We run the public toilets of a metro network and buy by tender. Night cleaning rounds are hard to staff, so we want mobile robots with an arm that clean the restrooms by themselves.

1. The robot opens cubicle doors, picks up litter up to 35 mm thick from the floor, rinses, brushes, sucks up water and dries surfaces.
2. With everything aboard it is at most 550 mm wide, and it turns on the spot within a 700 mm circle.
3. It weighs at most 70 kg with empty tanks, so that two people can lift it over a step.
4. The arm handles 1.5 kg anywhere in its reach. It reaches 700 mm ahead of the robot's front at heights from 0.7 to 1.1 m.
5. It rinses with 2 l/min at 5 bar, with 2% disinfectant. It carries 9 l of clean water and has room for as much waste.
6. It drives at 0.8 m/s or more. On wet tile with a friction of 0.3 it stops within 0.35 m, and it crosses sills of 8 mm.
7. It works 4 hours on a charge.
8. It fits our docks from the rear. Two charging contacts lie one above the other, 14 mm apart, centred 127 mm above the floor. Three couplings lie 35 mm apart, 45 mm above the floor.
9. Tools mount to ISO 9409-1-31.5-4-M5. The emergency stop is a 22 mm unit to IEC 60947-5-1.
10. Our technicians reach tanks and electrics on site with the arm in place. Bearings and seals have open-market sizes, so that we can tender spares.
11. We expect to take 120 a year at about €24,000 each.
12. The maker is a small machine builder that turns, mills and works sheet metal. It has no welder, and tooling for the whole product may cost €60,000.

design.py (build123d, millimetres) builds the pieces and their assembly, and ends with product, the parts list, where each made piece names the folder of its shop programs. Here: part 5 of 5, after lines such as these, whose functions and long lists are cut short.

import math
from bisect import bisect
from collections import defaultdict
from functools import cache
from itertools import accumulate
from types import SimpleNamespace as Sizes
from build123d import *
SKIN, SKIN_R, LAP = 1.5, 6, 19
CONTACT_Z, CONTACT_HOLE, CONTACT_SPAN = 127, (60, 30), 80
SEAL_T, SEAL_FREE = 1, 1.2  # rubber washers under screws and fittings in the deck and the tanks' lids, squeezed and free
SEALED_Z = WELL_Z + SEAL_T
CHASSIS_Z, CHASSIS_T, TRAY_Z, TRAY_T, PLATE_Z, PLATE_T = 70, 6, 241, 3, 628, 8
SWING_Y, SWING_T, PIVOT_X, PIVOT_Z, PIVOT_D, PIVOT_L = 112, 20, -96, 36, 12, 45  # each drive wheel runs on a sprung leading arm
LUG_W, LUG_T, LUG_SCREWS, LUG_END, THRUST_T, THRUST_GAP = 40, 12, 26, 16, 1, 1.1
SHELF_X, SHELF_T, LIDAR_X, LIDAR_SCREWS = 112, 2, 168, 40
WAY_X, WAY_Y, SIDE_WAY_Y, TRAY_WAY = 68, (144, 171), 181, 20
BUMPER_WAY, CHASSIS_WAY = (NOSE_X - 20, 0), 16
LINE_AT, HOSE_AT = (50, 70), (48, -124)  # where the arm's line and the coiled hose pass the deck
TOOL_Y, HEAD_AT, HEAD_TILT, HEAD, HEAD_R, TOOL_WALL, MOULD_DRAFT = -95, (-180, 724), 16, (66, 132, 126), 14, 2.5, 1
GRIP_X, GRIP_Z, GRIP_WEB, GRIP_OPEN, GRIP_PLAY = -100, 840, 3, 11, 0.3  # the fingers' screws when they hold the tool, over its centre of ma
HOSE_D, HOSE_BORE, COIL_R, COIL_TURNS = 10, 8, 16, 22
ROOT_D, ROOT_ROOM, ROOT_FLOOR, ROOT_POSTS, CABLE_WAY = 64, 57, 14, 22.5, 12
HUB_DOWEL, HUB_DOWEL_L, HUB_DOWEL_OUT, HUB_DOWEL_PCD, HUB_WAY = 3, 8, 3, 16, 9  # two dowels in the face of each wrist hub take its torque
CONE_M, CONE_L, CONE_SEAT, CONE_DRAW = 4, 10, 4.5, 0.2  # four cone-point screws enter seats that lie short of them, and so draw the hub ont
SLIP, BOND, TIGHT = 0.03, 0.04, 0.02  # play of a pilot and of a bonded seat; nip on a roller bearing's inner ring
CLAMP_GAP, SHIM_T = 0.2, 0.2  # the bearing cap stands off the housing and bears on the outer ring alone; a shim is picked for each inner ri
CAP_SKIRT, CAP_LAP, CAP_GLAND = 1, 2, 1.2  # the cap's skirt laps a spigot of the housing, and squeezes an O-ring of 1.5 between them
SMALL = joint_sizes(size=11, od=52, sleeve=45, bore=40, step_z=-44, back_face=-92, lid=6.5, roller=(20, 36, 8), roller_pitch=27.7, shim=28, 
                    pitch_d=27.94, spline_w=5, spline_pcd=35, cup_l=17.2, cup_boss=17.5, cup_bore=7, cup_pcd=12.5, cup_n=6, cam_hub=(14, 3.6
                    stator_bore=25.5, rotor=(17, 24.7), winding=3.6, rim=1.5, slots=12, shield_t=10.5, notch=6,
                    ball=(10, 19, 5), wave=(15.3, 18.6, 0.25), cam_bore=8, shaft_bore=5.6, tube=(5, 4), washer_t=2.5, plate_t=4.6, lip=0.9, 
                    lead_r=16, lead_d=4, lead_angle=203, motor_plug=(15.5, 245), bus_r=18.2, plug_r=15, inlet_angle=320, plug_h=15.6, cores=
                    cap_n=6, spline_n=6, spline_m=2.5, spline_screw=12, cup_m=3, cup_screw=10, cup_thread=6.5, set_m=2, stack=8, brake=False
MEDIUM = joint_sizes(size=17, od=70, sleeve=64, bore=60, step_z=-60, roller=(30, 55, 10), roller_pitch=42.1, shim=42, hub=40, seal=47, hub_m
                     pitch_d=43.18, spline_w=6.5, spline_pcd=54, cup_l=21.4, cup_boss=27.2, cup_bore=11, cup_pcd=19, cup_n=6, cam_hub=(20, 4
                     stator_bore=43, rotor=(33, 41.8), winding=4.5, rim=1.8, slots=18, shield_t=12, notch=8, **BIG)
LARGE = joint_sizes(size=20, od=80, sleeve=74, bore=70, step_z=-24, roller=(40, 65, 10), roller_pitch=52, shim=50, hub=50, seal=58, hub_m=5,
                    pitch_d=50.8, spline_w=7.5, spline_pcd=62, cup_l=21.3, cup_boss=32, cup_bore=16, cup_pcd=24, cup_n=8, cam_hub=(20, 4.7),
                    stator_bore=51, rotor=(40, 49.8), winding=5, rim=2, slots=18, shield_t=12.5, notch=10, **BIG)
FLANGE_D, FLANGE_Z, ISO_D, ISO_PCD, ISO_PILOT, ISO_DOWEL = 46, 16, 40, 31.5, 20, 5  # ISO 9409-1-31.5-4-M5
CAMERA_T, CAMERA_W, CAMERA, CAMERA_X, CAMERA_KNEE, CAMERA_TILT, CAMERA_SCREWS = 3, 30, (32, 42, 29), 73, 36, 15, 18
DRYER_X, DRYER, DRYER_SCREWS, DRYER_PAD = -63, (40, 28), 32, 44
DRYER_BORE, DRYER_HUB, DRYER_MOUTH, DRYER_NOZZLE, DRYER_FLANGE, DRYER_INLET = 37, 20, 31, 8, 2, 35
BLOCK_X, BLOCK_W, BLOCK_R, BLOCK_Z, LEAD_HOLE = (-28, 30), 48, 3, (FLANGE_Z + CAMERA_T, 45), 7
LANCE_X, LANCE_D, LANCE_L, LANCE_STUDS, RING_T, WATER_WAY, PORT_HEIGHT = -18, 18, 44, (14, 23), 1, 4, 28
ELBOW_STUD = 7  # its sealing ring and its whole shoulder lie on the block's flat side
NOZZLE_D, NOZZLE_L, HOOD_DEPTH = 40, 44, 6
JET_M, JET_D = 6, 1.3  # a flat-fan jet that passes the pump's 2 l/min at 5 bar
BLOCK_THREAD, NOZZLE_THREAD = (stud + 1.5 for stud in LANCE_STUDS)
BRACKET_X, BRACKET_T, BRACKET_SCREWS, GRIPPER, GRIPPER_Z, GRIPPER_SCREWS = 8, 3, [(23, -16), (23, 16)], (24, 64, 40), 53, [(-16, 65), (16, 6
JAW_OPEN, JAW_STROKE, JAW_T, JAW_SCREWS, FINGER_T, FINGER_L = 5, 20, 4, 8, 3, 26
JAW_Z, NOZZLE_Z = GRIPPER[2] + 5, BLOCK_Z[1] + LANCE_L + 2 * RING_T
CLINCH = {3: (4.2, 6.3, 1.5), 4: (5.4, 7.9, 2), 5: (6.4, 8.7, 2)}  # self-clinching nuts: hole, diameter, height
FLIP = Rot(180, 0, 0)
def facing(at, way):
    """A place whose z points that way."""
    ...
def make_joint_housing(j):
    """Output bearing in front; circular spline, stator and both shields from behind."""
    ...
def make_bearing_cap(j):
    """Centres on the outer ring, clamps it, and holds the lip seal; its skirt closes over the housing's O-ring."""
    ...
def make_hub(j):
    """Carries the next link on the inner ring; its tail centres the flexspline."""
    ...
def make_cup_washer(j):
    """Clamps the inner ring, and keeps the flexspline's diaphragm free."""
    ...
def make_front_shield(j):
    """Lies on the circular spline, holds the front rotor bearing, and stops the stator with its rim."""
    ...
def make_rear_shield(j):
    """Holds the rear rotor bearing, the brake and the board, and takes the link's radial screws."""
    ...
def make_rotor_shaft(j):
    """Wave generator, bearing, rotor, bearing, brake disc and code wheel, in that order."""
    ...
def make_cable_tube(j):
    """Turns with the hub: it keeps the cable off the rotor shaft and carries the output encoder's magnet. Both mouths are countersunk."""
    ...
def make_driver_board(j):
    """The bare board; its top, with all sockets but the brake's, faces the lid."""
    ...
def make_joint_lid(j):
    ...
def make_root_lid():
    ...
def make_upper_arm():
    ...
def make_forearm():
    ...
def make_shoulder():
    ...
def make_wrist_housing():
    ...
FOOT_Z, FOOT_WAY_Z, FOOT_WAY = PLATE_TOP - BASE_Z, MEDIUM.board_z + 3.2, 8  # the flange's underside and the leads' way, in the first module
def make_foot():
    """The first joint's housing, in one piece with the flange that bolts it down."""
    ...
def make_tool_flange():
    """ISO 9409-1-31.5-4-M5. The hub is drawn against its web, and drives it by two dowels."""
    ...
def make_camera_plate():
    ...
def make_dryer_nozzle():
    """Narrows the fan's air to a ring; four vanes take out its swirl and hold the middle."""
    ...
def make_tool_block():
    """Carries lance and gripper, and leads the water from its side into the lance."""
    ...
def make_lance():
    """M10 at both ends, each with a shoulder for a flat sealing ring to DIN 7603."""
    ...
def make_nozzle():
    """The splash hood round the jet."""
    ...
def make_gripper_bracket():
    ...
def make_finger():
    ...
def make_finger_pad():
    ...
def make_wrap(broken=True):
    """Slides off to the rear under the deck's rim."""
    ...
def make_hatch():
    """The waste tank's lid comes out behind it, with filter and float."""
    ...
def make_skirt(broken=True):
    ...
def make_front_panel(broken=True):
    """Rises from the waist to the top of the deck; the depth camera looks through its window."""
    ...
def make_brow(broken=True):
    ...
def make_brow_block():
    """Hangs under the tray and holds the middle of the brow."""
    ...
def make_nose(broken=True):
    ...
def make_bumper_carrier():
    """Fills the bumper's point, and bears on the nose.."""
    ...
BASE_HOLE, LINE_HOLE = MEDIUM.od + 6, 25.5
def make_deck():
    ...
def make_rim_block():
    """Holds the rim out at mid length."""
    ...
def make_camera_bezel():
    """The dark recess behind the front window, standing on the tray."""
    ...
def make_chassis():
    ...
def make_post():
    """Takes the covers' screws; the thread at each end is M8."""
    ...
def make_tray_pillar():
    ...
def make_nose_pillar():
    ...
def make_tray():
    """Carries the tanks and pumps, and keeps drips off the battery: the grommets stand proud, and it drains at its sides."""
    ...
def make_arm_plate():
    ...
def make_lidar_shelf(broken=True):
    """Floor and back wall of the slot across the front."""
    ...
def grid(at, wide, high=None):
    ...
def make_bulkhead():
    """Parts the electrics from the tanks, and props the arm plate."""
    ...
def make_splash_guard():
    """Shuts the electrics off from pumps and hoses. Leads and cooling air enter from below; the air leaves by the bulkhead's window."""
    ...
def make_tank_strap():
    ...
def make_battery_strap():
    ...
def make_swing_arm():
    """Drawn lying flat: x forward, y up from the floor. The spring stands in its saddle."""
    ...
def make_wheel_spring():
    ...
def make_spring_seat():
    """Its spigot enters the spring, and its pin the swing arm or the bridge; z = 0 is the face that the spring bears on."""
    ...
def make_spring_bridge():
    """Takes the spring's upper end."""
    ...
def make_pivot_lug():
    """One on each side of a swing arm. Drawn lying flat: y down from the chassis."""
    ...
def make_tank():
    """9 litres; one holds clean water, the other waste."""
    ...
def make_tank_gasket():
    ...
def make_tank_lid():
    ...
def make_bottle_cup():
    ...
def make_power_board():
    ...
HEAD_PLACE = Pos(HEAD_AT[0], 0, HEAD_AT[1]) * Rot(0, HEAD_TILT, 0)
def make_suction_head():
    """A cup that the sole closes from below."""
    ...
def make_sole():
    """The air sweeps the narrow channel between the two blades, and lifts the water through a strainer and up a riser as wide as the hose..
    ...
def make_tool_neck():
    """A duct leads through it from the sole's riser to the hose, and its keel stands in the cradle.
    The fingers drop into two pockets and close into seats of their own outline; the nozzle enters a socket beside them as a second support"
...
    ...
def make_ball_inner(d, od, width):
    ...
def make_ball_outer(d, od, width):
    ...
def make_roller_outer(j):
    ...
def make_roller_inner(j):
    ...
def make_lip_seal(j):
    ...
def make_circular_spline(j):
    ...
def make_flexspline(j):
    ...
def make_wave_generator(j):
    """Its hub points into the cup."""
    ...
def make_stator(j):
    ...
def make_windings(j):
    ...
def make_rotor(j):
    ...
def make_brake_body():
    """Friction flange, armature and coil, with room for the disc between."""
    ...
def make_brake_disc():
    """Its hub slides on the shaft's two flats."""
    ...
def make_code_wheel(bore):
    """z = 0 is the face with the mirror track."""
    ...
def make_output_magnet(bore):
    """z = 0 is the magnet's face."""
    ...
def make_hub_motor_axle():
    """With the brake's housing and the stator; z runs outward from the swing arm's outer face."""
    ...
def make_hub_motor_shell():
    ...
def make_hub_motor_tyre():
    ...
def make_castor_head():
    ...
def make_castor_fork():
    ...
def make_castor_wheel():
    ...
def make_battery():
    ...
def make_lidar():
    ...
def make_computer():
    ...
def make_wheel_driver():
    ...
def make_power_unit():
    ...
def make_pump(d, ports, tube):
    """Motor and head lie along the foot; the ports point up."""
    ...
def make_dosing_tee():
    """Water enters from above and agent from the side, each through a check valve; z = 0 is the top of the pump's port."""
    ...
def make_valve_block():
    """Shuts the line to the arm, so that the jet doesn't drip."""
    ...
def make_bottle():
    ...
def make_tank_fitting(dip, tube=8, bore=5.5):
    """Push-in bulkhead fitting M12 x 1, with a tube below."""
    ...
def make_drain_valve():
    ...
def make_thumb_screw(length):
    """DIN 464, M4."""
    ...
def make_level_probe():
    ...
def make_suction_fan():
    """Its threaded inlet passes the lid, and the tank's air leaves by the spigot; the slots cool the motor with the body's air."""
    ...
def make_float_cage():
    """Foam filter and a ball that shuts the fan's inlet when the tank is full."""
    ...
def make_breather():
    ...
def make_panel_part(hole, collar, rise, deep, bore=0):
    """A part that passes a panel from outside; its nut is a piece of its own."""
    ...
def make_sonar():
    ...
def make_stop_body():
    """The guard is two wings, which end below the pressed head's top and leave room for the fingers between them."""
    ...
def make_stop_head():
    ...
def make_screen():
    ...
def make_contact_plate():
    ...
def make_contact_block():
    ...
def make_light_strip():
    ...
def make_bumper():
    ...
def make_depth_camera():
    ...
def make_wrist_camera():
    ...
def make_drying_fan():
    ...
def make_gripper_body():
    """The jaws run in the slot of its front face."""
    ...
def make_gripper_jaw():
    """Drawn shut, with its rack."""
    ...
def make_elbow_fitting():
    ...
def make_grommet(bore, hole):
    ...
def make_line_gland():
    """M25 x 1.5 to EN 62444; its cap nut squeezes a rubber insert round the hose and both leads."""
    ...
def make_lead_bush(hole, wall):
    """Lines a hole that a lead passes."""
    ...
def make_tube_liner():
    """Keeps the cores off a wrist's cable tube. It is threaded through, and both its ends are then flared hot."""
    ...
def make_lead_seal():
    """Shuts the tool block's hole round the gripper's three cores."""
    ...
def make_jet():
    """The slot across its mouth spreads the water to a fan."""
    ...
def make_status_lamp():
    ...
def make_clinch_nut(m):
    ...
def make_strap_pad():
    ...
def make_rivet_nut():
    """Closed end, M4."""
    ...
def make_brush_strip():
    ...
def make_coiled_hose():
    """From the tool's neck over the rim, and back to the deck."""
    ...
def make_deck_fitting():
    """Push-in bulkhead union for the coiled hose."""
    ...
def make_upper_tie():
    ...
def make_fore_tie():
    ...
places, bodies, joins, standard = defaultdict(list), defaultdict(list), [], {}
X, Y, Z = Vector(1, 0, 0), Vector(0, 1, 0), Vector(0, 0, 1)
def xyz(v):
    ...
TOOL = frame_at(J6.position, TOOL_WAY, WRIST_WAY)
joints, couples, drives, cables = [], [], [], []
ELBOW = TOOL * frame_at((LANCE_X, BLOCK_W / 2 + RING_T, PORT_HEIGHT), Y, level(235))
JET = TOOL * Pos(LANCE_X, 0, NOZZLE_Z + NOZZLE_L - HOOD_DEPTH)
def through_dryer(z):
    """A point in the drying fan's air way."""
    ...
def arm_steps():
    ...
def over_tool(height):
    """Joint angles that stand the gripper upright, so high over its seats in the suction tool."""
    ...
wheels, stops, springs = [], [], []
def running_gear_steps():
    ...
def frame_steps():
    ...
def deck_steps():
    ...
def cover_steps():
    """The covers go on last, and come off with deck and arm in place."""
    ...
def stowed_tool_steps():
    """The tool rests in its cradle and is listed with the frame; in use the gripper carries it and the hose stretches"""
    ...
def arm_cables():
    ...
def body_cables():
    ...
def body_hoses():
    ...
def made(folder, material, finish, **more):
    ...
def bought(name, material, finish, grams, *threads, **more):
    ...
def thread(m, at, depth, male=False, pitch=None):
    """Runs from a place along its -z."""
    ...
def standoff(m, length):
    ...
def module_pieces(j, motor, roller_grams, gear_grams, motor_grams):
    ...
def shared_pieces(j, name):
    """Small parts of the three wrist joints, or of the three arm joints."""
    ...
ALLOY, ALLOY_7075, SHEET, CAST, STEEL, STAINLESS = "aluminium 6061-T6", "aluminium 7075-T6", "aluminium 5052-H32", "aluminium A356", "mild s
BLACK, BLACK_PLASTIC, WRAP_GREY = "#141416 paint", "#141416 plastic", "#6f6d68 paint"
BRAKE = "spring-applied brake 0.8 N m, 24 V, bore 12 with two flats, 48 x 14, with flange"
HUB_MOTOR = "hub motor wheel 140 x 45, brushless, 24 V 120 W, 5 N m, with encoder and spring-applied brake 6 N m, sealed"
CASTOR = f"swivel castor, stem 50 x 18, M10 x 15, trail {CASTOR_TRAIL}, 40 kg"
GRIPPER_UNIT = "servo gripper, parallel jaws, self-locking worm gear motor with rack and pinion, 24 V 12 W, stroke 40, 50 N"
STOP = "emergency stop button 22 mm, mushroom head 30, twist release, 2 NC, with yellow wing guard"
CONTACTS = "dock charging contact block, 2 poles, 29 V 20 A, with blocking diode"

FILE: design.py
def all_pieces():
    return {
        **module_pieces(SMALL, 0.1, (23.6, 16.4), (25, 10, 15), (29.5, 30, 22.4)),
        **module_pieces(MEDIUM, 0.5, (70.7, 49.3), (75, 30, 45), (67.9, 70, 53.6)),
        **module_pieces(LARGE, 0.75, (92.7, 67.3), (130, 56, 84), (89.2, 102.9, 71.6)),
        "Cable tube wrist": made("cable_tube_wrist", STAINLESS, "stainless steel"),
        "Cable tube arm": made("cable_tube_arm", STAINLESS, "stainless steel"),
        "Driver board wrist": made("driver_board_wrist", "FR4", "green"),
        "Driver board arm": made("driver_board_arm", "FR4", "green"),
        "Foot": made("foot", ALLOY, "#1b1b1d anodised aluminium"),
        "Shoulder": made("shoulder", CAST, BLACK),
        "Upper arm": made("upper_arm", CAST, "#4b4d4c paint"),
        "Forearm": made("forearm", CAST, BLACK),
        "Wrist housing": made("wrist_housing", CAST, "#a9abac paint"),
        "Root lid": made("root_lid", "PA12", BLACK_PLASTIC),
        "Tool flange": made("tool_flange", ALLOY_7075, "aluminium"),
        "Camera plate": made("camera_plate", SHEET, "aluminium"),
        "Dryer nozzle": made("dryer_nozzle", "PA12", BLACK_PLASTIC),
        "Tool block": made("tool_block", ALLOY, "#1b1b1d anodised aluminium", threads=[thread(10, Pos(LANCE_X, 0, BLOCK_Z[1]), BLOCK_THREAD)]),
        "Gripper bracket": made("gripper_bracket", SHEET, "aluminium"),
        "Finger": made("finger", STAINLESS, "stainless steel"),
        "Finger pad": made("finger_pad", "rubber NBR", "black rubber"),
        "Lance": made("lance", "stainless steel 303", "stainless steel", threads=[thread(10, Pos(0, 0, z), stud - 3, True) for z, stud in zip((-3, LANCE_L + LANCE_STUDS[1]), LANCE_STUDS)]),
        "Nozzle": made("nozzle", "acetal (POM)", BLACK_PLASTIC, threads=[thread(10, FLIP, NOZZLE_THREAD), thread(JET_M, Pos(0, 0, NOZZLE_L - HOOD_DEPTH), 8)]),
        "Wrap": made("wrap", SHEET, WRAP_GREY),
        "Front panel": made("front_panel", SHEET, WRAP_GREY),
        "Skirt": made("skirt", SHEET, BLACK),
        "Nose": made("nose", SHEET, BLACK),
        "Brow": made("brow", SHEET, BLACK),
        "Hatch": made("hatch", SHEET, WRAP_GREY),
        "Bumper carrier": made("bumper_carrier", "PA12", BLACK_PLASTIC),
        "Brow block": made("brow_block", ALLOY, "aluminium"),
        "Deck": made("deck", "ABS", "#191b1e plastic"),
        "Rim block": made("rim_block", "PA12", BLACK_PLASTIC),
        "Camera bezel": made("camera_bezel", "PA12", BLACK_PLASTIC),
        "Chassis": made("chassis", STEEL, BLACK),
        "Post": made("post", ALLOY, "aluminium"),
        "Tray pillar": made("tray_pillar", ALLOY, "aluminium"),
        "Nose pillar": made("nose_pillar", ALLOY, "aluminium"),
        "Tray": made("tray", STAINLESS, "stainless steel"),
        "Arm plate": made("arm_plate", ALLOY, "aluminium"),
        "Lidar shelf": made("lidar_shelf", SHEET, BLACK),
        "Bulkhead": made("bulkhead", STAINLESS, "stainless steel"),
        "Tank strap": made("tank_strap", STAINLESS, "stainless steel"),
        "Battery strap": made("battery_strap", STAINLESS, "stainless steel"),
        "Swing arm": made("swing_arm", ALLOY, "aluminium"),
        "Pivot lug": made("pivot_lug", ALLOY, "aluminium"),
        "Wheel spring": made("wheel_spring", STAINLESS, "stainless steel"),
        "Spring seat": made("spring_seat", "PA12", BLACK_PLASTIC),
        "Spring bridge": made("spring_bridge", STAINLESS, "stainless steel"),
        "Splash guard": made("splash_guard", "ABS", BLACK_PLASTIC),
        "Tank": made("tank", "HDPE", "white plastic"),
        "Tank gasket": made("tank_gasket", "rubber EPDM", "black rubber"),
        "Tank lid": made("tank_lid", "acetal (POM)", BLACK_PLASTIC),
        "Bottle cup": made("bottle_cup", "PA12", BLACK_PLASTIC),
        "Power board": made("power_board", "FR4", "green"),
        "Suction head": made("suction_head", "ABS", "#5a5753 plastic"),
        "Sole": made("sole", "PA12", BLACK_PLASTIC),
        "Tool neck": made("tool_neck", "PA12", BLACK_PLASTIC),
        "Squeegee blade": made("squeegee_blade", "rubber NBR", "black rubber"),
        "Cradle": made("cradle", "ABS", BLACK_PLASTIC),
        **{f"Bearing {n} {part}": {"bought": f"BEARING {n}"} for n in (6800, 6802) for part in ("inner", "outer")},
        **{f"O-ring {bore}": {"bought": f"ORING {bore - 3}x1.5"} for bore in (ROOT_ROOM, *(d for j in (SMALL, MEDIUM, LARGE) for d in (j.sleeve, j.od - 2 * CAP_SKIRT)))},
        **{f"Standoff M{m}x{length}": standoff(m, length) for m, length in ((2.5, 6), (2.5, 15), (2.5, 20), (3, 10), (3, 30), (5, 20))},
        **standard,
        "Cone screw M4x10": bought("set screw with cone point M4 x 10, ISO 4027, stainless", "stainless steel A2", "stainless steel", 0.7, thread(CONE_M, Pos(), CONE_L - 3 * CONE_M / 8, True)),
        "Dowel 3x8": {"bought": "ISO2338 3x8"},
        "Dowel 4x12": {"bought": "ISO2338 4x12"},
        "Dowel 5x12": {"bought": "ISO2338 5x12"},
        **{f"Clinch nut M{m}": {"bought": f"CLINCH M{m}", "material": "hardened stainless steel", "finish": "stainless steel"} for m in CLINCH},
        "Nut M10": {"bought": "ISO4032 M10"},
        "Nut M12": {"bought": "ISO4032 M12"},
        "Brake body": bought(BRAKE, "mild steel S235", "zinc steel", 130),
        "Brake disc": bought(BRAKE, "steel hub, aluminium disc with linings", "black", 12),
        **shared_pieces(SMALL, "wrist"),
        **shared_pieces(MEDIUM, "arm"),
        "Wrist camera": bought("short-range depth camera, USB, 5 V 1.5 W", "aluminium", "#2c2d30 paint", 55, *[thread(3, FLIP * Pos(0, s * CAMERA_SCREWS / 2), 6) for s in (-1, 1)]),
        "Drying fan": bought("high-pressure axial fan 40 x 40 x 28, potted, 24 V 24 W, 12 l/s at 900 Pa", "PBT-GF30", "#2c2d30 plastic", 60),
        "Gripper body": bought(GRIPPER_UNIT, "aluminium", "#26282a paint", 160, *[thread(3, facing((-GRIPPER[0] / 2, y, z - GRIPPER_Z), -X), 6) for y, z in GRIPPER_SCREWS]),
        "Gripper jaw": bought(GRIPPER_UNIT, "stainless steel", "stainless steel", 12, *[thread(3, facing((s * JAW_SCREWS / 2, JAW_T, JAW_Z), Y), JAW_T) for s in (-1, 1)]),
        "Elbow fitting": bought("push-in elbow M6, 8 mm tube, swivelling, 10 bar", "PBT and nickel-plated brass", BLACK_PLASTIC, 9, thread(6, Pos(), ELBOW_STUD, True)),
        "Jet": bought(f"flat-fan jet M{JET_M}, bore {JET_D}, 40 degrees, 2 l/min at 5 bar", "stainless steel", "stainless steel", 3, thread(JET_M, Pos(), 7, True)),
        "Tube liner": bought("thin-wall PTFE sleeving 4 x 3.6, 90 long", "PTFE", "white plastic", 0.4, flexible=True),
        "Lead seal": bought(f"silicone sealing grommet for a {LEAD_HOLE} hole and three cores of {SMALL.cores}", "silicone", "black rubber", 0.4),
        "Status lamp": bought("sealed green LED indicator 4 mm with resistor, 24 V 0.1 W", "PC", "#5dffb0 plastic", 0.2),
        "Rear camera": bought("wide-angle panel camera M22, USB, 5 V 1 W", "aluminium", "#2c2d30 paint", 30, thread(22, Pos(), 12, True, 1)),
        **{f"Thumb screw M4x{length}": bought(f"knurled thumb screw M4 x {length}, with collar, head 16 x 9.5", "stainless steel", "stainless steel", 9, thread(4, Pos(), length, True)) for length in (8, 20)},
        "Upper arm tie": bought("cable tie with a hose eye, 4 x 250", "PA6", BLACK_PLASTIC, 1.5, flexible=True),
        "Forearm tie": bought("cable tie with a hose eye, 4 x 230", "PA6", BLACK_PLASTIC, 1.5, flexible=True),
        "Hub motor axle": bought(HUB_MOTOR, "steel and copper", "steel", 1850, thread(12, Pos(0, 0, 1 - SWING_T), 13, True)),
        "Hub motor shell": bought(HUB_MOTOR, "aluminium", "aluminium", 900),
        "Hub motor tyre": bought(HUB_MOTOR, "rubber", "grey rubber", 300),
        "Castor head": bought(CASTOR, "zinc steel", "zinc steel", 37, thread(10, Pos(0, 0, 15), 15, True)),
        "Castor fork": bought(CASTOR, "zinc steel", "zinc steel", 57),
        "Castor wheel": bought(CASTOR, "rubber", "grey rubber", 32),
        "Pivot bush": bought("wrapped plain bush 12 x 14 x 20, PTFE lined", "bronze", "bronze", 6),
        "Pivot pin": bought(f"parallel pin {PIVOT_D} h8 x {PIVOT_L}, ground, ISO 2338", "stainless steel", "stainless steel", 40),
        "Thrust washer": bought("plain thrust washer 12 x 24 x 1, acetal", "acetal", "white plastic", 0.3),
        "Strap pad": bought("self-adhesive foam pad 30 x 30 x 3, EPDM", "EPDM foam", "black rubber", 0.4),
        "Battery": bought("lithium iron phosphate battery 24 V 40 Ah, with protection board, thermistor, remote switch input and 40 A fuse", "ABS case", "#24466e plastic", 9000),
        "Lidar": bought("2D lidar, 12 m, USB, 5 V 2 W", "PC", BLACK_PLASTIC, 190, *[thread(3, at, 6) for at in grid(FLIP, LIDAR_SCREWS, LIDAR_SCREWS)]),
        "Depth camera": bought("depth camera with inertial unit, USB, 5 V 2 W", "aluminium", "#2c2d30 paint", 60, *[thread(3, at, 6) for at in grid(FLIP, 45)]),
        "Computer": bought("fanless vision computer with CAN and wireless module, 24 V 25 W", "aluminium", "aluminium", 900),
        "Wheel driver": bought("two-channel brushless servo driver, 24 V, 2 x 15 A, CAN, with inputs for quick stop and safe direction, and two brake outputs with a release feed of their own", "aluminium", BLACK, 380),
        "Power unit": bought("power distribution unit 24 V 40 A, with two-channel delayed safety relay and monitored reset, relay for a switching edge, contactor and blade fuses of 2, 3, 10, 15 and 30 A",
                             "PC", "yellow plastic", 350),
        "Water pump": bought("diaphragm pump 24 V 20 W, 2 l/min, 5 bar", "PP and steel", BLACK_PLASTIC, 420),
        "Dosing tee": bought("push-in injection tee, 8 mm stem, inlets for 8 and 4 mm tube, each with a check valve, EPDM", "PP", "grey plastic", 9),
        "Dosing pump": bought("peristaltic dosing pump 24 V 4 W, 40 ml/min", "PP and steel", "blue plastic", 110),
        "Valve block": bought("solenoid valve on a foot, normally closed, 8 mm tube, 8 bar, 24 V 2.5 W, EPDM", "PP and steel", "white plastic", 140),
        "Agent bottle": bought("disinfectant bottle 0.45 l, cap with dip tube, filling port and level switch", "HDPE", "white plastic", 45),
        "Dip fitting": bought("push-in bulkhead fitting M12 x 1, 8 mm tube, with a soft dip hose and strainer", "PP", "grey plastic", 14, thread(12, Pos(), 14, True, 1)),
        "Inlet fitting": bought("push-in bulkhead fitting M12 x 1, 8 mm tube", "PP", "grey plastic", 6, thread(12, Pos(), 14, True, 1)),
        "Waste inlet": bought(f"push-in bulkhead fitting M12 x 1, {HOSE_D} mm tube", "PP", "grey plastic", 6, thread(12, Pos(), 14, True, 1)),
        "Blanking plug": bought("blanking plug M12 x 1", "PP", "grey plastic", 2, thread(12, Pos(), 14, True, 1)),
        "Drain valve": bought("solenoid valve M12 x 1, normally open, 8 mm tube, 24 V 2 W, EPDM", "PP and steel", "grey plastic", 60, thread(12, Pos(), 14, True, 1)),
        "Level probe": bought("ultrasonic level probe M12 x 1, range 300, 3.3 V", "PP", "white plastic", 15, thread(12, Pos(), 14, True, 1)),
        "Suction fan": bought("bypass-cooled brushless suction fan with exhaust filter and hose spigot, 24 V 100 W, 15 kPa", "PA6-GF30", BLACK_PLASTIC, 190, thread(30, Pos(), 22, True, 1.5)),
        "Float cage": bought("float valve cage with foam filter, M30 x 1.5", "PP", "white plastic", 30, thread(30, Pos(), 16, False, 1.5)),
        "Breather": bought("tank breather plug 30", "PP", "blue plastic", 10),
        "Dock coupling": bought("self-sealing dock coupling M16, elbow for 8 mm tube", "acetal", BLACK_PLASTIC, 12, thread(16, Pos(), 10, True, 1)),
        "Agent coupling": bought("self-sealing dock coupling M16, elbow for 4 mm tube", "acetal", BLACK_PLASTIC, 12, thread(16, Pos(), 10, True, 1)),
        "Deck fitting": bought(f"push-in bulkhead union M16, {HOSE_D} mm tube", "acetal", BLACK_PLASTIC, 10, thread(16, Pos(), 12, True, 1)),
        "Well drain": bought("flush drain M16 with a push-in end for 8 mm tube", "acetal", BLACK_PLASTIC, 7, thread(16, Pos(), 12, True, 1)),
        "Key switch": bought("flush key switch 16 mm, 2 poles, 3 positions, maintained, 24 V 3 A", "stainless steel", "stainless steel", 20, thread(16, Pos(), 12, True, 1)),
        "Start button": bought("sealed push button 16 mm, momentary, 2 NO, 24 V 3 A", "stainless steel", "stainless steel", 14, thread(16, Pos(), 12, True, 1)),
        "Floor lamp": bought("blue LED floor spot 22 mm, 24 V 2 W", "aluminium", "#2aa7ff plastic", 25, thread(22, Pos(), 12, True, 1)),
        "Stop button": bought(STOP, "PA6", "#d9cf2e plastic", 35, thread(22, Pos(), 12, True, 1)),
        "Stop button head": bought(STOP, "PA6", "red plastic", 6),
        **{f"Sealing washer M{m}": bought(f"sealing washer {bore} x {od} x {SEAL_FREE}, EPDM", "rubber EPDM", "black rubber", 0.1) for m, (bore, od) in WASHERS.items()},
        **{f"Sealing ring M{m}": bought(f"flat sealing ring {m} x {od} x {t}, nylon", "PA6", "white plastic", round(0.0009 * (od ** 2 - m ** 2) * t, 3)) for m, (od, t) in RINGS.items()},
        "Panel nut M12": bought("panel nut M12 x 1", "stainless steel", "stainless steel", 1.5, thread(12, Pos(0, 0, 4), 4, False, 1)),
        "Panel nut M16": bought("panel nut M16 x 1", "brass", "nickel", 3, thread(16, Pos(0, 0, 3), 3, False, 1)),
        "Panel nut M22": bought("panel nut M22 x 1", "brass", "nickel", 5, thread(22, Pos(0, 0, 3), 3, False, 1)),
        "Panel nut M25": bought("gland locknut M25 x 1.5", "brass", "nickel", 8, thread(25, Pos(0, 0, 4), 4, False, 1.5)),
        "Screen": bought("touch screen 3.2 inch, USB, 5 V 1 W", "glass", "#0c0d10 plastic", 70),
        "Sonar": bought("sealed ultrasonic sensor 16 mm, 3.3 V", "aluminium", "aluminium", 6),
        "Light strip": bought("sealed LED strip, violet, 24 V 2 W", "PC", "#6a45ff plastic", 6),
        "Bumper": bought("safety switching edge 32 x 7, self-adhesive, with 8.2 kOhm end resistor", "rubber EPDM", "black rubber", 130),
        "Contact block": bought(CONTACTS, "PA6", BLACK_PLASTIC, 50, *[thread(4, at, 9) for at in grid(Pos(0, 0, -SKIN), CONTACT_SPAN)]),
        "Contact plate": bought(CONTACTS, "copper", "nickel", 17),
        "Grommet": bought("rubber grommet for a 20 hole, bore 14", "rubber EPDM", "black rubber", 2),
        "Line gland": bought("cable gland M25 x 1.5, IP68, with a sealing insert for one tube of 8 and two leads of 3", "PA6", BLACK_PLASTIC, 16, thread(25, Pos(), 10, True, 1.5)),
        "Base seal": bought("rubber grommet for a 76 hole and a 70 tube", "rubber EPDM", "black rubber", 8),
        **{f"Lead bush {name}": bought(f"silicone grommet for a {hole} hole, wall {wall}", "silicone", "white rubber", max(0.1, round(0.003 * hole * wall, 1)))
           for name, hole, wall in (("arm", MEDIUM.lead_d, MEDIUM.plate_t), ("wrist", SMALL.lead_d, SMALL.plate_t), ("gripper", MEDIUM.lead_d, BRACKET_T), ("foot", FOOT_WAY, 3), ("chassis", CHASSIS_WAY, CHASSIS_T))},
        "Rivet nut": bought("closed rivet nut M4, stainless", "stainless steel", "stainless steel", 1.8, thread(4, Pos(0, 0, 0.5), 13.5)),
        "Brush strip": bought("strip brush 100 x 6, nylon bristles", "PA6", BLACK_PLASTIC, 6),
        "Coiled hose": bought("coiled polyurethane hose 10 x 8, 2.5 m", "TPU", "#101012 plastic", 90, flexible=True, tube=HOSE_D),
    }


if __name__ == "__main__":
    foot_steps, link_steps = arm_steps()
    order = running_gear_steps() + frame_steps() + foot_steps + deck_steps() + link_steps + cover_steps() + stowed_tool_steps()
    arm_cables()
    body_cables()
    body_hoses()

    assembly = Compound(children=[
        *[at * make_joint_housing(MEDIUM) for at in places["Joint housing 17"]],  # Joint housing 17
        *[at * make_hub(MEDIUM) for at in places["Hub 17"]],  # Hub 17
        *[at * make_ring(MEDIUM.roller[0] + 0.1, MEDIUM.shim, SHIM_T) for at in places["Shim 17"]],  # Shim 17
        *[at * make_rotor_shaft(MEDIUM) for at in places["Rotor shaft 17"]],  # Rotor shaft 17
        *[at * make_roller_outer(MEDIUM) for at in places["Roller bearing 17 outer"]],  # Roller bearing 17 outer
        *[at * make_roller_inner(MEDIUM) for at in places["Roller bearing 17 inner"]],  # Roller bearing 17 inner
        *[at * make_cable_tube(MEDIUM) for at in places["Cable tube arm"]],  # Cable tube arm
        *[at * make_bearing_cap(MEDIUM) for at in places["Bearing cap 17"]],  # Bearing cap 17
        *[at * make_lip_seal(MEDIUM) for at in places["Lip seal 17"]],  # Lip seal 17
        *[at * make_flexspline(MEDIUM) for at in places["Flexspline 17"]],  # Flexspline 17
        *[at * make_wave_generator(MEDIUM) for at in places["Wave generator 17"]],  # Wave generator 17
        *[at * make_stator(MEDIUM) for at in places["Stator 17"]],  # Stator 17
        *[at * make_rotor(MEDIUM) for at in places["Rotor 17"]],  # Rotor 17
        *[at * make_front_shield(MEDIUM) for at in places["Front shield 17"]],  # Front shield 17
        *[at * make_rear_shield(MEDIUM) for at in places["Rear shield 17"]],  # Rear shield 17
        *[at * make_ball_inner(*MEDIUM.ball) for at in places["Bearing 6802 inner"]],  # Bearing 6802 inner
        *[at * make_ball_outer(*MEDIUM.ball) for at in places["Bearing 6802 outer"]],  # Bearing 6802 outer
        *[at * make_lead_bush(MEDIUM.lead_d + 0.2, MEDIUM.plate_t) for at in places["Lead bush arm"]],  # Lead bush arm
        *[at * make_cup_washer(MEDIUM) for at in places["Cup washer 17"]],  # Cup washer 17
        *[at * make_circular_spline(MEDIUM) for at in places["Circular spline 17"]],  # Circular spline 17
        *[at * make_windings(MEDIUM) for at in places["Windings 17"]],  # Windings 17
        *[at * make_brake_disc() for at in places["Brake disc"]],  # Brake disc
        *[at * make_brake_body() for at in places["Brake body"]],  # Brake body
        *[at * make_code_wheel(MEDIUM.cam_bore) for at in places["Code wheel arm"]],  # Code wheel arm
        *[at * make_output_magnet(MEDIUM.tube[0]) for at in places["Output magnet arm"]],  # Output magnet arm
        *[at * make_wave_washer(*MEDIUM.wave) for at in places["Wave washer arm"]],  # Wave washer arm
        *[at * make_fitted_screw(MEDIUM.fitted_l) for at in places["Fitted screw arm"]],  # Fitted screw arm
        *[at * make_standoff(2.5, 20) for at in places["Standoff M2.5x20"]],  # Standoff M2.5x20
        *[at * make_driver_board(MEDIUM) for at in places["Driver board arm"]],  # Driver board arm
        *[at * make_standoff(2.5, 15) for at in places["Standoff M2.5x15"]],  # Standoff M2.5x15
        *[at * make_dowel(4, 12) for at in places["Dowel 4x12"]],  # Dowel 4x12
        *[at * make_dowel(HUB_DOWEL, HUB_DOWEL_L) for at in places["Dowel 3x8"]],  # Dowel 3x8
        *[at * make_joint_lid(MEDIUM) for at in places["Joint lid 17"]],  # Joint lid 17
        *[at * make_o_ring(61) for at in places["O-ring 64"]],  # O-ring 64
        *[at * make_o_ring(65) for at in places["O-ring 68"]],  # O-ring 68
        *[at * make_sealing_ring(2.5) for at in places["Sealing ring M2.5"]],  # Sealing ring M2.5
        *[at * make_joint_housing(LARGE) for at in places["Joint housing 20"]],  # Joint housing 20
        *[at * make_hub(LARGE) for at in places["Hub 20"]],  # Hub 20
        *[at * make_ring(LARGE.roller[0] + 0.1, LARGE.shim, SHIM_T) for at in places["Shim 20"]],  # Shim 20
        *[at * make_rotor_shaft(LARGE) for at in places["Rotor shaft 20"]],  # Rotor shaft 20
        *[at * make_roller_outer(LARGE) for at in places["Roller bearing 20 outer"]],  # Roller bearing 20 outer
        *[at * make_roller_inner(LARGE) for at in places["Roller bearing 20 inner"]],  # Roller bearing 20 inner
        *[at * make_bearing_cap(LARGE) for at in places["Bearing cap 20"]],  # Bearing cap 20
        *[at * make_lip_seal(LARGE) for at in places["Lip seal 20"]],  # Lip seal 20
        *[at * make_flexspline(LARGE) for at in places["Flexspline 20"]],  # Flexspline 20
        *[at * make_wave_generator(LARGE) for at in places["Wave generator 20"]],  # Wave generator 20
        *[at * make_stator(LARGE) for at in places["Stator 20"]],  # Stator 20
        *[at * make_rotor(LARGE) for at in places["Rotor 20"]],  # Rotor 20
        *[at * make_front_shield(LARGE) for at in places["Front shield 20"]],  # Front shield 20
        *[at * make_rear_shield(LARGE) for at in places["Rear shield 20"]],  # Rear shield 20
        *[at * make_cup_washer(LARGE) for at in places["Cup washer 20"]],  # Cup washer 20
        *[at * make_circular_spline(LARGE) for at in places["Circular spline 20"]],  # Circular spline 20
        *[at * make_windings(LARGE) for at in places["Windings 20"]],  # Windings 20
        *[at * make_joint_lid(LARGE) for at in places["Joint lid 20"]],  # Joint lid 20
        *[at * make_o_ring(71) for at in places["O-ring 74"]],  # O-ring 74
        *[at * make_o_ring(75) for at in places["O-ring 78"]],  # O-ring 78
        *[at * make_joint_housing(SMALL) for at in places["Joint housing 11"]],  # Joint housing 11
        *[at * make_hub(SMALL) for at in places["Hub 11"]],  # Hub 11
        *[at * make_ring(SMALL.roller[0] + 0.1, SMALL.shim, SHIM_T) for at in places["Shim 11"]],  # Shim 11
        *[at * make_rotor_shaft(SMALL) for at in places["Rotor shaft 11"]],  # Rotor shaft 11
        *[at * make_roller_outer(SMALL) for at in places["Roller bearing 11 outer"]],  # Roller bearing 11 outer
        *[at * make_roller_inner(SMALL) for at in places["Roller bearing 11 inner"]],  # Roller bearing 11 inner
        *[at * make_cable_tube(SMALL) for at in places["Cable tube wrist"]],  # Cable tube wrist
        *[at * make_tube_liner() for at in places["Tube liner"]],  # Tube liner
        *[at * make_bearing_cap(SMALL) for at in places["Bearing cap 11"]],  # Bearing cap 11
        *[at * make_lip_seal(SMALL) for at in places["Lip seal 11"]],  # Lip seal 11
        *[at * make_flexspline(SMALL) for at in places["Flexspline 11"]],  # Flexspline 11
        *[at * make_wave_generator(SMALL) for at in places["Wave generator 11"]],  # Wave generator 11
        *[at * make_stator(SMALL) for at in places["Stator 11"]],  # Stator 11
        *[at * make_rotor(SMALL) for at in places["Rotor 11"]],  # Rotor 11
        *[at * make_front_shield(SMALL) for at in places["Front shield 11"]],  # Front shield 11
        *[at * make_rear_shield(SMALL) for at in places["Rear shield 11"]],  # Rear shield 11
        *[at * make_ball_inner(*SMALL.ball) for at in places["Bearing 6800 inner"]],  # Bearing 6800 inner
        *[at * make_ball_outer(*SMALL.ball) for at in places["Bearing 6800 outer"]],  # Bearing 6800 outer
        *[at * make_lead_bush(SMALL.lead_d + 0.2, SMALL.plate_t) for at in places["Lead bush wrist"]],  # Lead bush wrist
        *[at * make_cup_washer(SMALL) for at in places["Cup washer 11"]],  # Cup washer 11
        *[at * make_circular_spline(SMALL) for at in places["Circular spline 11"]],  # Circular spline 11
        *[at * make_windings(SMALL) for at in places["Windings 11"]],  # Windings 11
        *[at * make_code_wheel(SMALL.cam_bore) for at in places["Code wheel wrist"]],  # Code wheel wrist
        *[at * make_output_magnet(SMALL.tube[0]) for at in places["Output magnet wrist"]],  # Output magnet wrist
        *[at * make_wave_washer(*SMALL.wave) for at in places["Wave washer wrist"]],  # Wave washer wrist
        *[at * make_fitted_screw(SMALL.fitted_l) for at in places["Fitted screw wrist"]],  # Fitted screw wrist
        *[at * make_standoff(2.5, 6) for at in places["Standoff M2.5x6"]],  # Standoff M2.5x6
        *[at * make_driver_board(SMALL) for at in places["Driver board wrist"]],  # Driver board wrist
        *[at * make_joint_lid(SMALL) for at in places["Joint lid 11"]],  # Joint lid 11
        *[at * make_o_ring(42) for at in places["O-ring 45"]],  # O-ring 45
        *[at * make_o_ring(47) for at in places["O-ring 50"]],  # O-ring 50
        *[at * make_foot() for at in places["Foot"]],  # Foot
        *[at * make_upper_arm() for at in places["Upper arm"]],  # Upper arm
        *[at * make_forearm() for at in places["Forearm"]],  # Forearm
        *[at * make_upper_tie() for at in places["Upper arm tie"]],  # Upper arm tie
        *[at * make_fore_tie() for at in places["Forearm tie"]],  # Forearm tie
        *[at * make_shoulder() for at in places["Shoulder"]],  # Shoulder
        *[at * make_standoff(3, 30) for at in places["Standoff M3x30"]],  # Standoff M3x30
        *[at * make_root_lid() for at in places["Root lid"]],  # Root lid
        *[at * make_o_ring(54) for at in places["O-ring 57"]],  # O-ring 57
        *[at * make_sealing_ring(3) for at in places["Sealing ring M3"]],  # Sealing ring M3
        *[at * make_sealing_ring(4) for at in places["Sealing ring M4"]],  # Sealing ring M4
        *[at * make_wrist_housing() for at in places["Wrist housing"]],  # Wrist housing
        *[at * make_tool_flange() for at in places["Tool flange"]],  # Tool flange
        *[at * make_status_lamp() for at in places["Status lamp"]],  # Status lamp
        *[at * make_dowel(5, 12) for at in places["Dowel 5x12"]],  # Dowel 5x12
        *[at * make_camera_plate() for at in places["Camera plate"]],  # Camera plate
        *[at * make_wrist_camera() for at in places["Wrist camera"]],  # Wrist camera
        *[at * make_drying_fan() for at in places["Drying fan"]],  # Drying fan
        *[at * make_dryer_nozzle() for at in places["Dryer nozzle"]],  # Dryer nozzle
        *[at * make_gripper_body() for at in places["Gripper body"]],  # Gripper body
        *[at * make_gripper_jaw() for at in places["Gripper jaw"]],  # Gripper jaw
        *[at * make_finger() for at in places["Finger"]],  # Finger
        *[at * make_finger_pad() for at in places["Finger pad"]],  # Finger pad
        *[at * make_gripper_bracket() for at in places["Gripper bracket"]],  # Gripper bracket
        *[at * make_lead_bush(MEDIUM.lead_d + 0.2, BRACKET_T) for at in places["Lead bush gripper"]],  # Lead bush gripper
        *[at * make_tool_block() for at in places["Tool block"]],  # Tool block
        *[at * make_lead_seal() for at in places["Lead seal"]],  # Lead seal
        *[at * make_sealing_ring(10) for at in places["Sealing ring M10"]],  # Sealing ring M10
        *[at * make_sealing_ring(6) for at in places["Sealing ring M6"]],  # Sealing ring M6
        *[at * make_lance() for at in places["Lance"]],  # Lance
        *[at * make_nozzle() for at in places["Nozzle"]],  # Nozzle
        *[at * make_jet() for at in places["Jet"]],  # Jet
        *[at * make_elbow_fitting() for at in places["Elbow fitting"]],  # Elbow fitting
        *[at * make_chassis() for at in places["Chassis"]],  # Chassis
        *[at * make_castor_wheel() for at in places["Castor wheel"]],  # Castor wheel
        *[at * make_castor_head() for at in places["Castor head"]],  # Castor head
        *[at * make_castor_fork() for at in places["Castor fork"]],  # Castor fork
        *[at * make_nut(10, 16, 8.4) for at in places["Nut M10"]],  # Nut M10
        *[at * make_swing_arm() for at in places["Swing arm"]],  # Swing arm
        *[at * make_ring(PIVOT_D, PIVOT_D + 2, SWING_T) for at in places["Pivot bush"]],  # Pivot bush
        *[at * make_hub_motor_axle() for at in places["Hub motor axle"]],  # Hub motor axle
        *[at * make_hub_motor_shell() for at in places["Hub motor shell"]],  # Hub motor shell
        *[at * make_hub_motor_tyre() for at in places["Hub motor tyre"]],  # Hub motor tyre
        *[at * make_ring(PIVOT_D + 0.2, 24, THRUST_T) for at in places["Thrust washer"]],  # Thrust washer
        *[at * make_nut(12, 18, 10.8) for at in places["Nut M12"]],  # Nut M12
        *[at * make_pivot_lug() for at in places["Pivot lug"]],  # Pivot lug
        *[at * make_dowel(PIVOT_D - SLIP, PIVOT_L) for at in places["Pivot pin"]],  # Pivot pin
        *[at * make_wheel_spring() for at in places["Wheel spring"]],  # Wheel spring
        *[at * make_spring_seat() for at in places["Spring seat"]],  # Spring seat
        *[at * make_spring_bridge() for at in places["Spring bridge"]],  # Spring bridge
        *[at * make_tray() for at in places["Tray"]],  # Tray
        *[at * make_bulkhead() for at in places["Bulkhead"]],  # Bulkhead
        *[at * make_splash_guard() for at in places["Splash guard"]],  # Splash guard
        *[at * make_grommet(14, TRAY_WAY) for at in places["Grommet"]],  # Grommet
        *[at * make_lead_bush(CHASSIS_WAY, CHASSIS_T) for at in places["Lead bush chassis"]],  # Lead bush chassis
        *[at * make_lead_bush(FOOT_WAY, (MEDIUM.od - MEDIUM.sleeve) / 2) for at in places["Lead bush foot"]],  # Lead bush foot
        *[at * make_battery() for at in places["Battery"]],  # Battery
        *[at * make_battery_strap() for at in places["Battery strap"]],  # Battery strap
        *[at * make_strap_pad() for at in places["Strap pad"]],  # Strap pad
        *[at * make_tray_pillar() for at in places["Tray pillar"]],  # Tray pillar
        *[at * make_nose_pillar() for at in places["Nose pillar"]],  # Nose pillar
        *[at * make_lidar_shelf() for at in places["Lidar shelf"]],  # Lidar shelf
        *[at * make_lidar() for at in places["Lidar"]],  # Lidar
        *[at * make_clinch_nut(4) for at in places["Clinch nut M4"]],  # Clinch nut M4
        *[at * make_clinch_nut(5) for at in places["Clinch nut M5"]],  # Clinch nut M5
        *[at * make_brow_block() for at in places["Brow block"]],  # Brow block
        *[at * make_tank_lid() for at in places["Tank lid"]],  # Tank lid
        *[at * make_sealing_washer(12) for at in places["Sealing washer M12"]],  # Sealing washer M12
        *[at * make_tank_fitting(269) for at in places["Dip fitting"]],  # Dip fitting
        *[at * make_level_probe() for at in places["Level probe"]],  # Level probe
        *[at * make_tank_fitting(40) for at in places["Inlet fitting"]],  # Inlet fitting
        *[at * make_tank_fitting(40, HOSE_D, HOSE_BORE) for at in places["Waste inlet"]],  # Waste inlet
        *[at * make_drain_valve() for at in places["Drain valve"]],  # Drain valve
        *[at * make_panel_part(12, 16, 4, 14) for at in places["Blanking plug"]],  # Blanking plug
        *[at * make_nut(12, 14, 4) for at in places["Panel nut M12"]],  # Panel nut M12
        *[at * make_breather() for at in places["Breather"]],  # Breather
        *[at * make_tank() for at in places["Tank"]],  # Tank
        *[at * make_rivet_nut() for at in places["Rivet nut"]],  # Rivet nut
        *[at * make_tank_gasket() for at in places["Tank gasket"]],  # Tank gasket
        *[at * make_thumb_screw(20) for at in places["Thumb screw M4x20"]],  # Thumb screw M4x20
        *[at * make_sealing_washer(30) for at in places["Sealing washer M30"]],  # Sealing washer M30
        *[at * make_suction_fan() for at in places["Suction fan"]],  # Suction fan
        *[at * make_float_cage() for at in places["Float cage"]],  # Float cage
        *[at * make_tank_strap() for at in places["Tank strap"]],  # Tank strap
        *[at * make_computer() for at in places["Computer"]],  # Computer
        *[at * make_wheel_driver() for at in places["Wheel driver"]],  # Wheel driver
        *[at * make_power_unit() for at in places["Power unit"]],  # Power unit
        *[at * make_standoff(3, 10) for at in places["Standoff M3x10"]],  # Standoff M3x10

        *[at * make_power_board() for at in places["Power board"]],  # Power board
        *[at * make_clinch_nut(3) for at in places["Clinch nut M3"]],  # Clinch nut M3
        *[at * make_pump(50, 24, 8) for at in places["Water pump"]],  # Water pump
        *[at * make_dosing_tee() for at in places["Dosing tee"]],  # Dosing tee
        *[at * make_valve_block() for at in places["Valve block"]],  # Valve block
        *[at * make_pump(32, 16, 4) for at in places["Dosing pump"]],  # Dosing pump
        *[at * make_bottle_cup() for at in places["Bottle cup"]],  # Bottle cup
        *[at * make_bottle() for at in places["Agent bottle"]],  # Agent bottle
        *[at * make_camera_bezel() for at in places["Camera bezel"]],  # Camera bezel
        *[at * make_depth_camera() for at in places["Depth camera"]],  # Depth camera
        *[at * make_post() for at in places["Post"]],  # Post
        *[at * make_arm_plate() for at in places["Arm plate"]],  # Arm plate
        *[at * make_standoff(5, 20) for at in places["Standoff M5x20"]],  # Standoff M5x20
        *[at * make_rim_block() for at in places["Rim block"]],  # Rim block
        *[at * make_deck() for at in places["Deck"]],  # Deck
        *[at * make_line_gland() for at in places["Line gland"]],  # Line gland
        *[at * make_sealing_washer(25) for at in places["Sealing washer M25"]],  # Sealing washer M25
        *[at * make_nut(25, 30, 4) for at in places["Panel nut M25"]],  # Panel nut M25
        *[at * make_grommet(MEDIUM.od - 0.6, BASE_HOLE) for at in places["Base seal"]],  # Base seal
        *[at * make_sealing_washer(16) for at in places["Sealing washer M16"]],  # Sealing washer M16
        *[at * make_deck_fitting() for at in places["Deck fitting"]],  # Deck fitting
        *[at * make_nut(16, 19, 3) for at in places["Panel nut M16"]],  # Panel nut M16
        *[at * make_panel_part(16, 22, 1.2, 22, 8) for at in places["Well drain"]],  # Well drain
        *[at * make_panel_part(16, 19, 2, 18) for at in places["Start button"]],  # Start button
        *[at * make_sealing_washer(5) for at in places["Sealing washer M5"]],  # Sealing washer M5
        *[at * make_sealing_washer(4) for at in places["Sealing washer M4"]],  # Sealing washer M4
        *[at * make_cradle() for at in places["Cradle"]],  # Cradle
        *[at * make_skirt() for at in places["Skirt"]],  # Skirt
        *[at * make_wrap() for at in places["Wrap"]],  # Wrap
        *[at * make_hatch() for at in places["Hatch"]],  # Hatch
        *[at * make_thumb_screw(8) for at in places["Thumb screw M4x8"]],  # Thumb screw M4x8
        *[at * make_nose() for at in places["Nose"]],  # Nose
        *[at * make_sonar() for at in places["Sonar"]],  # Sonar
        *[at * make_light_strip() for at in places["Light strip"]],  # Light strip
        *[at * make_screen() for at in places["Screen"]],  # Screen
        *[at * make_panel_part(22, 28, 3, 24) for at in places["Rear camera"]],  # Rear camera
        *[at * make_bumper() for at in places["Bumper"]],  # Bumper
        *[at * make_bumper_carrier() for at in places["Bumper carrier"]],  # Bumper carrier
        *[at * make_contact_block() for at in places["Contact block"]],  # Contact block
        *[at * make_contact_plate() for at in places["Contact plate"]],  # Contact plate
        *[at * make_stop_body() for at in places["Stop button"]],  # Stop button
        *[at * make_stop_head() for at in places["Stop button head"]],  # Stop button head
        *[at * make_panel_part(16, 22, 3, 24, 6) for at in places["Dock coupling"]],  # Dock coupling
        *[at * make_panel_part(16, 22, 3, 24, 3) for at in places["Agent coupling"]],  # Agent coupling
        *[at * make_panel_part(16, 19, 2, 24) for at in places["Key switch"]],  # Key switch
        *[at * make_panel_part(22, 28, 4, 24) for at in places["Floor lamp"]],  # Floor lamp
        *[at * make_nut(22, 25, 3) for at in places["Panel nut M22"]],  # Panel nut M22
        *[at * make_brow() for at in places["Brow"]],  # Brow
        *[at * make_front_panel() for at in places["Front panel"]],  # Front panel
        *[at * make_tool_neck() for at in places["Tool neck"]],  # Tool neck
        *[at * make_suction_head() for at in places["Suction head"]],  # Suction head
        *[at * make_sole() for at in places["Sole"]],  # Sole
        *[at * make_coiled_hose() for at in places["Coiled hose"]],  # Coiled hose
        *[at * make_squeegee_blade() for at in places["Squeegee blade"]],  # Squeegee blade
        *[at * make_brush_strip() for at in places["Brush strip"]],  # Brush strip
        *[at * make_screw("ISO4762", 2.5, 8) for at in places["Cap screw M2.5x8 high-tensile"]],  # Cap screw M2.5x8 high-tensile
        *[at * make_screw("ISO4762", 5, 14) for at in places["Cap screw M5x14 high-tensile"]],  # Cap screw M5x14 high-tensile
        *[at * make_screw("ISO4026", 3, 4) for at in places["Set screw M3x4"]],  # Set screw M3x4
        *[at * make_screw("ISO4762", 3, 16) for at in places["Cap screw M3x16 high-tensile"]],  # Cap screw M3x16 high-tensile
        *[at * make_screw("ISO4762", 2.5, 16) for at in places["Cap screw M2.5x16"]],  # Cap screw M2.5x16
        *[at * make_screw("ISO10642", 3, 10) for at in places["Countersunk screw M3x10 black"]],  # Countersunk screw M3x10 black
        *[at * make_screw("ISO4762", 2.5, 10) for at in places["Cap screw M2.5x10 black"]],  # Cap screw M2.5x10 black
        *[at * make_screw("ISO4762", 3, 10) for at in places["Cap screw M3x10 high-tensile"]],  # Cap screw M3x10 high-tensile
        *[at * make_screw("ISO4026", 2, 3) for at in places["Set screw M2x3"]],  # Set screw M2x3
        *[at * make_screw("ISO4762", 2.5, 12) for at in places["Cap screw M2.5x12 high-tensile"]],  # Cap screw M2.5x12 high-tensile
        *[at * make_screw("ISO4762", 6, 16) for at in places["Cap screw M6x16"]],  # Cap screw M6x16
        *[at * make_screw("ISO4762", 4, 14) for at in places["Cap screw M4x14 high-tensile"]],  # Cap screw M4x14 high-tensile
        *[at * make_screw("ISO4762", 3, 10) for at in places["Cap screw M3x10 black"]],  # Cap screw M3x10 black
        *[at * make_screw("ISO4027", CONE_M, CONE_L) for at in places["Cone screw M4x10"]],  # Cone screw M4x10
        *[at * make_screw("ISO7380", 3, 8) for at in places["Button screw M3x8"]],  # Button screw M3x8
        *[at * make_screw("ISO7380", 3, 6) for at in places["Button screw M3x6"]],  # Button screw M3x6
        *[at * make_screw("ISO7380", 3, 35) for at in places["Button screw M3x35 black"]],  # Button screw M3x35 black
        *[at * make_screw("ISO4762", 5, 30) for at in places["Cap screw M5x30"]],  # Cap screw M5x30
        *[at * make_screw("ISO4026", 6, 10) for at in places["Set screw M6x10"]],  # Set screw M6x10
        *[at * make_screw("ISO7380", 5, 8) for at in places["Button screw M5x8"]],  # Button screw M5x8
        *[at * make_screw("ISO4762", 8, 20) for at in places["Cap screw M8x20"]],  # Cap screw M8x20
        *[at * make_screw("ISO7380", 8, 16) for at in places["Button screw M8x16 black"]],  # Button screw M8x16 black
        *[at * make_screw("ISO7380", 4, 10) for at in places["Button screw M4x10"]],  # Button screw M4x10
        *[at * make_screw("ISO4762", 3, 8) for at in places["Cap screw M3x8"]],  # Cap screw M3x8
        *[at * make_screw("ISO7380", 4, 8) for at in places["Button screw M4x8"]],  # Button screw M4x8
        *[at * make_screw("ISO7380", 8, 20) for at in places["Button screw M8x20 black"]],  # Button screw M8x20 black
        *[at * make_screw("ISO4762", 5, 12) for at in places["Cap screw M5x12"]],  # Cap screw M5x12
        *[at * make_screw("ISO7380", 4, 12) for at in places["Button screw M4x12"]],  # Button screw M4x12
        *[at * make_screw("ISO7380", 5, 12) for at in places["Button screw M5x12 black"]],  # Button screw M5x12 black
        *[at * make_screw("TAPPING", 4.2, 16) for at in places["Tapping screw 4.2x16"]],  # Tapping screw 4.2x16
        *[at * make_screw("TAPPING", 2.9, 9.5) for at in places["Tapping screw 2.9x9.5"]],  # Tapping screw 2.9x9.5
        *[at * make_screw("ISO4762", 5, 16) for at in places["Cap screw M5x16"]],  # Cap screw M5x16
        *[at * make_screw("ISO7380", 4, 8) for at in places["Button screw M4x8 black"]],  # Button screw M4x8 black
        *[at * make_screw("ISO7380", 4, 10) for at in places["Button screw M4x10 black"]],  # Button screw M4x10 black
    ])

    product = {
        "name": "Restroom cleaning robot",
        "yearly": 120,
        "pieces": all_pieces(),
        "bodies": {"frame": bodies.pop("frame"), **bodies},
        "joins": joins,
        "joints": joints,
        "stops": stops,
        "springs": springs,
        "couples": couples,
        "drives": drives,
        "tools": [{"on": "Tool flange-1", "at": xyz((TOOL * Pos(0, 0, FLANGE_Z)).position), "payload_kg": 1.5}],
        "rolls": {"along": [1, 0, 0], "wheels": wheels},
        # Supply: the battery gives 24 V, 40 A through its own fuse once the key switch is on; the dock's contacts charge it with 20 A through their diode.
        # The power unit shares it out. Ahead of the contactor, and so alive after a stop:
        #   fuse 2 A: the computer, which feeds lidar, screen and three cameras with 5 V, each over a USB lead of its own,
        #     and commands wheel driver, arm and power board over CAN;
        #   fuse 3 A: safety relay, brake release, and the power board's logic inlet. That feeds light strips, floor lamp and the 3.3 V rail,
        #     on which the board reads level probes, the bottle's level switch, sonars and the start button's first contact.
        # The stop button's two contacts go to the safety relay. It orders a quick stop, and half a second later opens the contactor, so that the brakes
        #   of both wheels and the first three joints close. It closes again only when the start button's second contact resets it, over a lead of its own.
        # The bumper's monitored edge has its own relay, and leaves the contactor shut: it orders a quick stop and bars forward travel while it is pressed,
        #   so that the robot backs off by itself.
        # The key's third position holds the contactor open, and its second pole feeds the wheels' brakes, 0.8 A, through the wheel driver's release inlet:
        #   the robot can be pushed whatever stop button and bumper say. Work ends at a tenth of the charge, which leaves 4 Ah for this.
        # Through the contactor:
        #   fuse 30 A: wheel driver, 2 x 15 A, with one lead for phases, encoder and brake to each hub motor. It ramps starts and quick stops at 1.5 m/s2;
        #   fuse 15 A: arm, 12 A, 25 A for a moment, from driver board to driver board through the hollow joints, as 24 V, ground and a CAN pair.
        #     To the elbow the cores are 1.3 mm2, on plugs for 15 A (30 A at the peak); from there to the gripper and the status lamp 0.6 mm2, on plugs for 7 A,
        #     with a 6.3 A fuse on each wrist board: three wrists draw 1.5 A each and the gripper 0.5 A.
        #     Each driver board feeds its motor and reads the motor's code wheel and the output's magnet; the first three also lift their brakes;
        #   fuse 10 A: power board, which switches two water pumps, dosing pump, water valve, suction fan with the drain valve, and the drying fan, 1 A,
        #     over a lead that runs with the line along the arm.
        # Water: dock, clean tank, dosing tee, pump, valve block, the line along the arm, jet. Agent, which the dock tops up too, is dosed into the tee
        #   on the pump's suction side, and only while the pump runs: 40 ml in 2 l.
        # Drying: the fan on the tool head blows 12 l/s of room air through its own nozzle, at 29 m/s.
        # Waste: suction tool, coiled hose, waste tank under the fan's suction, drain pump, dock. The fan blows out under the chassis.
        #   The deck's well drains into the waste tank, through a valve that is shut while the fan runs.
        "cables": cables,
        "order": order,
        "show": [
            {"move": {"roll": 250}, "seconds": 0.8},
            {"move": {"base": -30, "shoulder": 105, "elbow": -20, "wrist pitch": -30}, "seconds": 1},
            {"move": {"shoulder": 140, "elbow": 30, "wrist pitch": -70, "wrist yaw": 30}, "seconds": 0.6},
            {"move": {"base": 30, "wrist yaw": -30, "wrist roll": 90, "near finger": GRIP_OPEN - JAW_OPEN}, "seconds": 0.9},
            {"move": {**over_tool(120), "base": -60}, "seconds": 1},
            {"move": over_tool(80), "seconds": 0.8},
            *[{"move": over_tool(height), "seconds": 0.15} for height in (40, 25, 12, 0)],
            {"move": {"near finger": GRIP_WEB - JAW_OPEN}, "seconds": 0.4},
            {"move": {"near finger": GRIP_OPEN - JAW_OPEN}, "seconds": 0.3},
            *[{"move": over_tool(height), "seconds": 0.15} for height in (12, 25, 40, 80)],
            {"move": {"base": 0, "shoulder": 0, "elbow": 0, "wrist pitch": 0, "wrist yaw": 0, "wrist roll": 0, "near finger": 0}, "seconds": 1.2}],
        "spec": {"grams": 62000, "volts": 24, "watts": 220, "run_hours": 4, "flows": [
            {"of": "water", "bar": 5, "in": xyz((ELBOW * Pos(7, 0, 11)).position), "out": xyz((JET * Pos(0, 0, 3.5)).position), "bore": JET_D},
            {"of": "air", "bar": 0.15, "in": xyz((Pos(0, TOOL_Y, 0) * HEAD_PLACE * Pos(0, 0, 2)).position), "out": [*HOSE_AT, SEALED_Z - 8], "bore": 6},
            {"of": "air", "bar": 0.008, "in": xyz(through_dryer(-1.5)), "out": xyz(through_dryer(DRYER[1] + DRYER_NOZZLE - 1)), "bore": 5}]},
    }
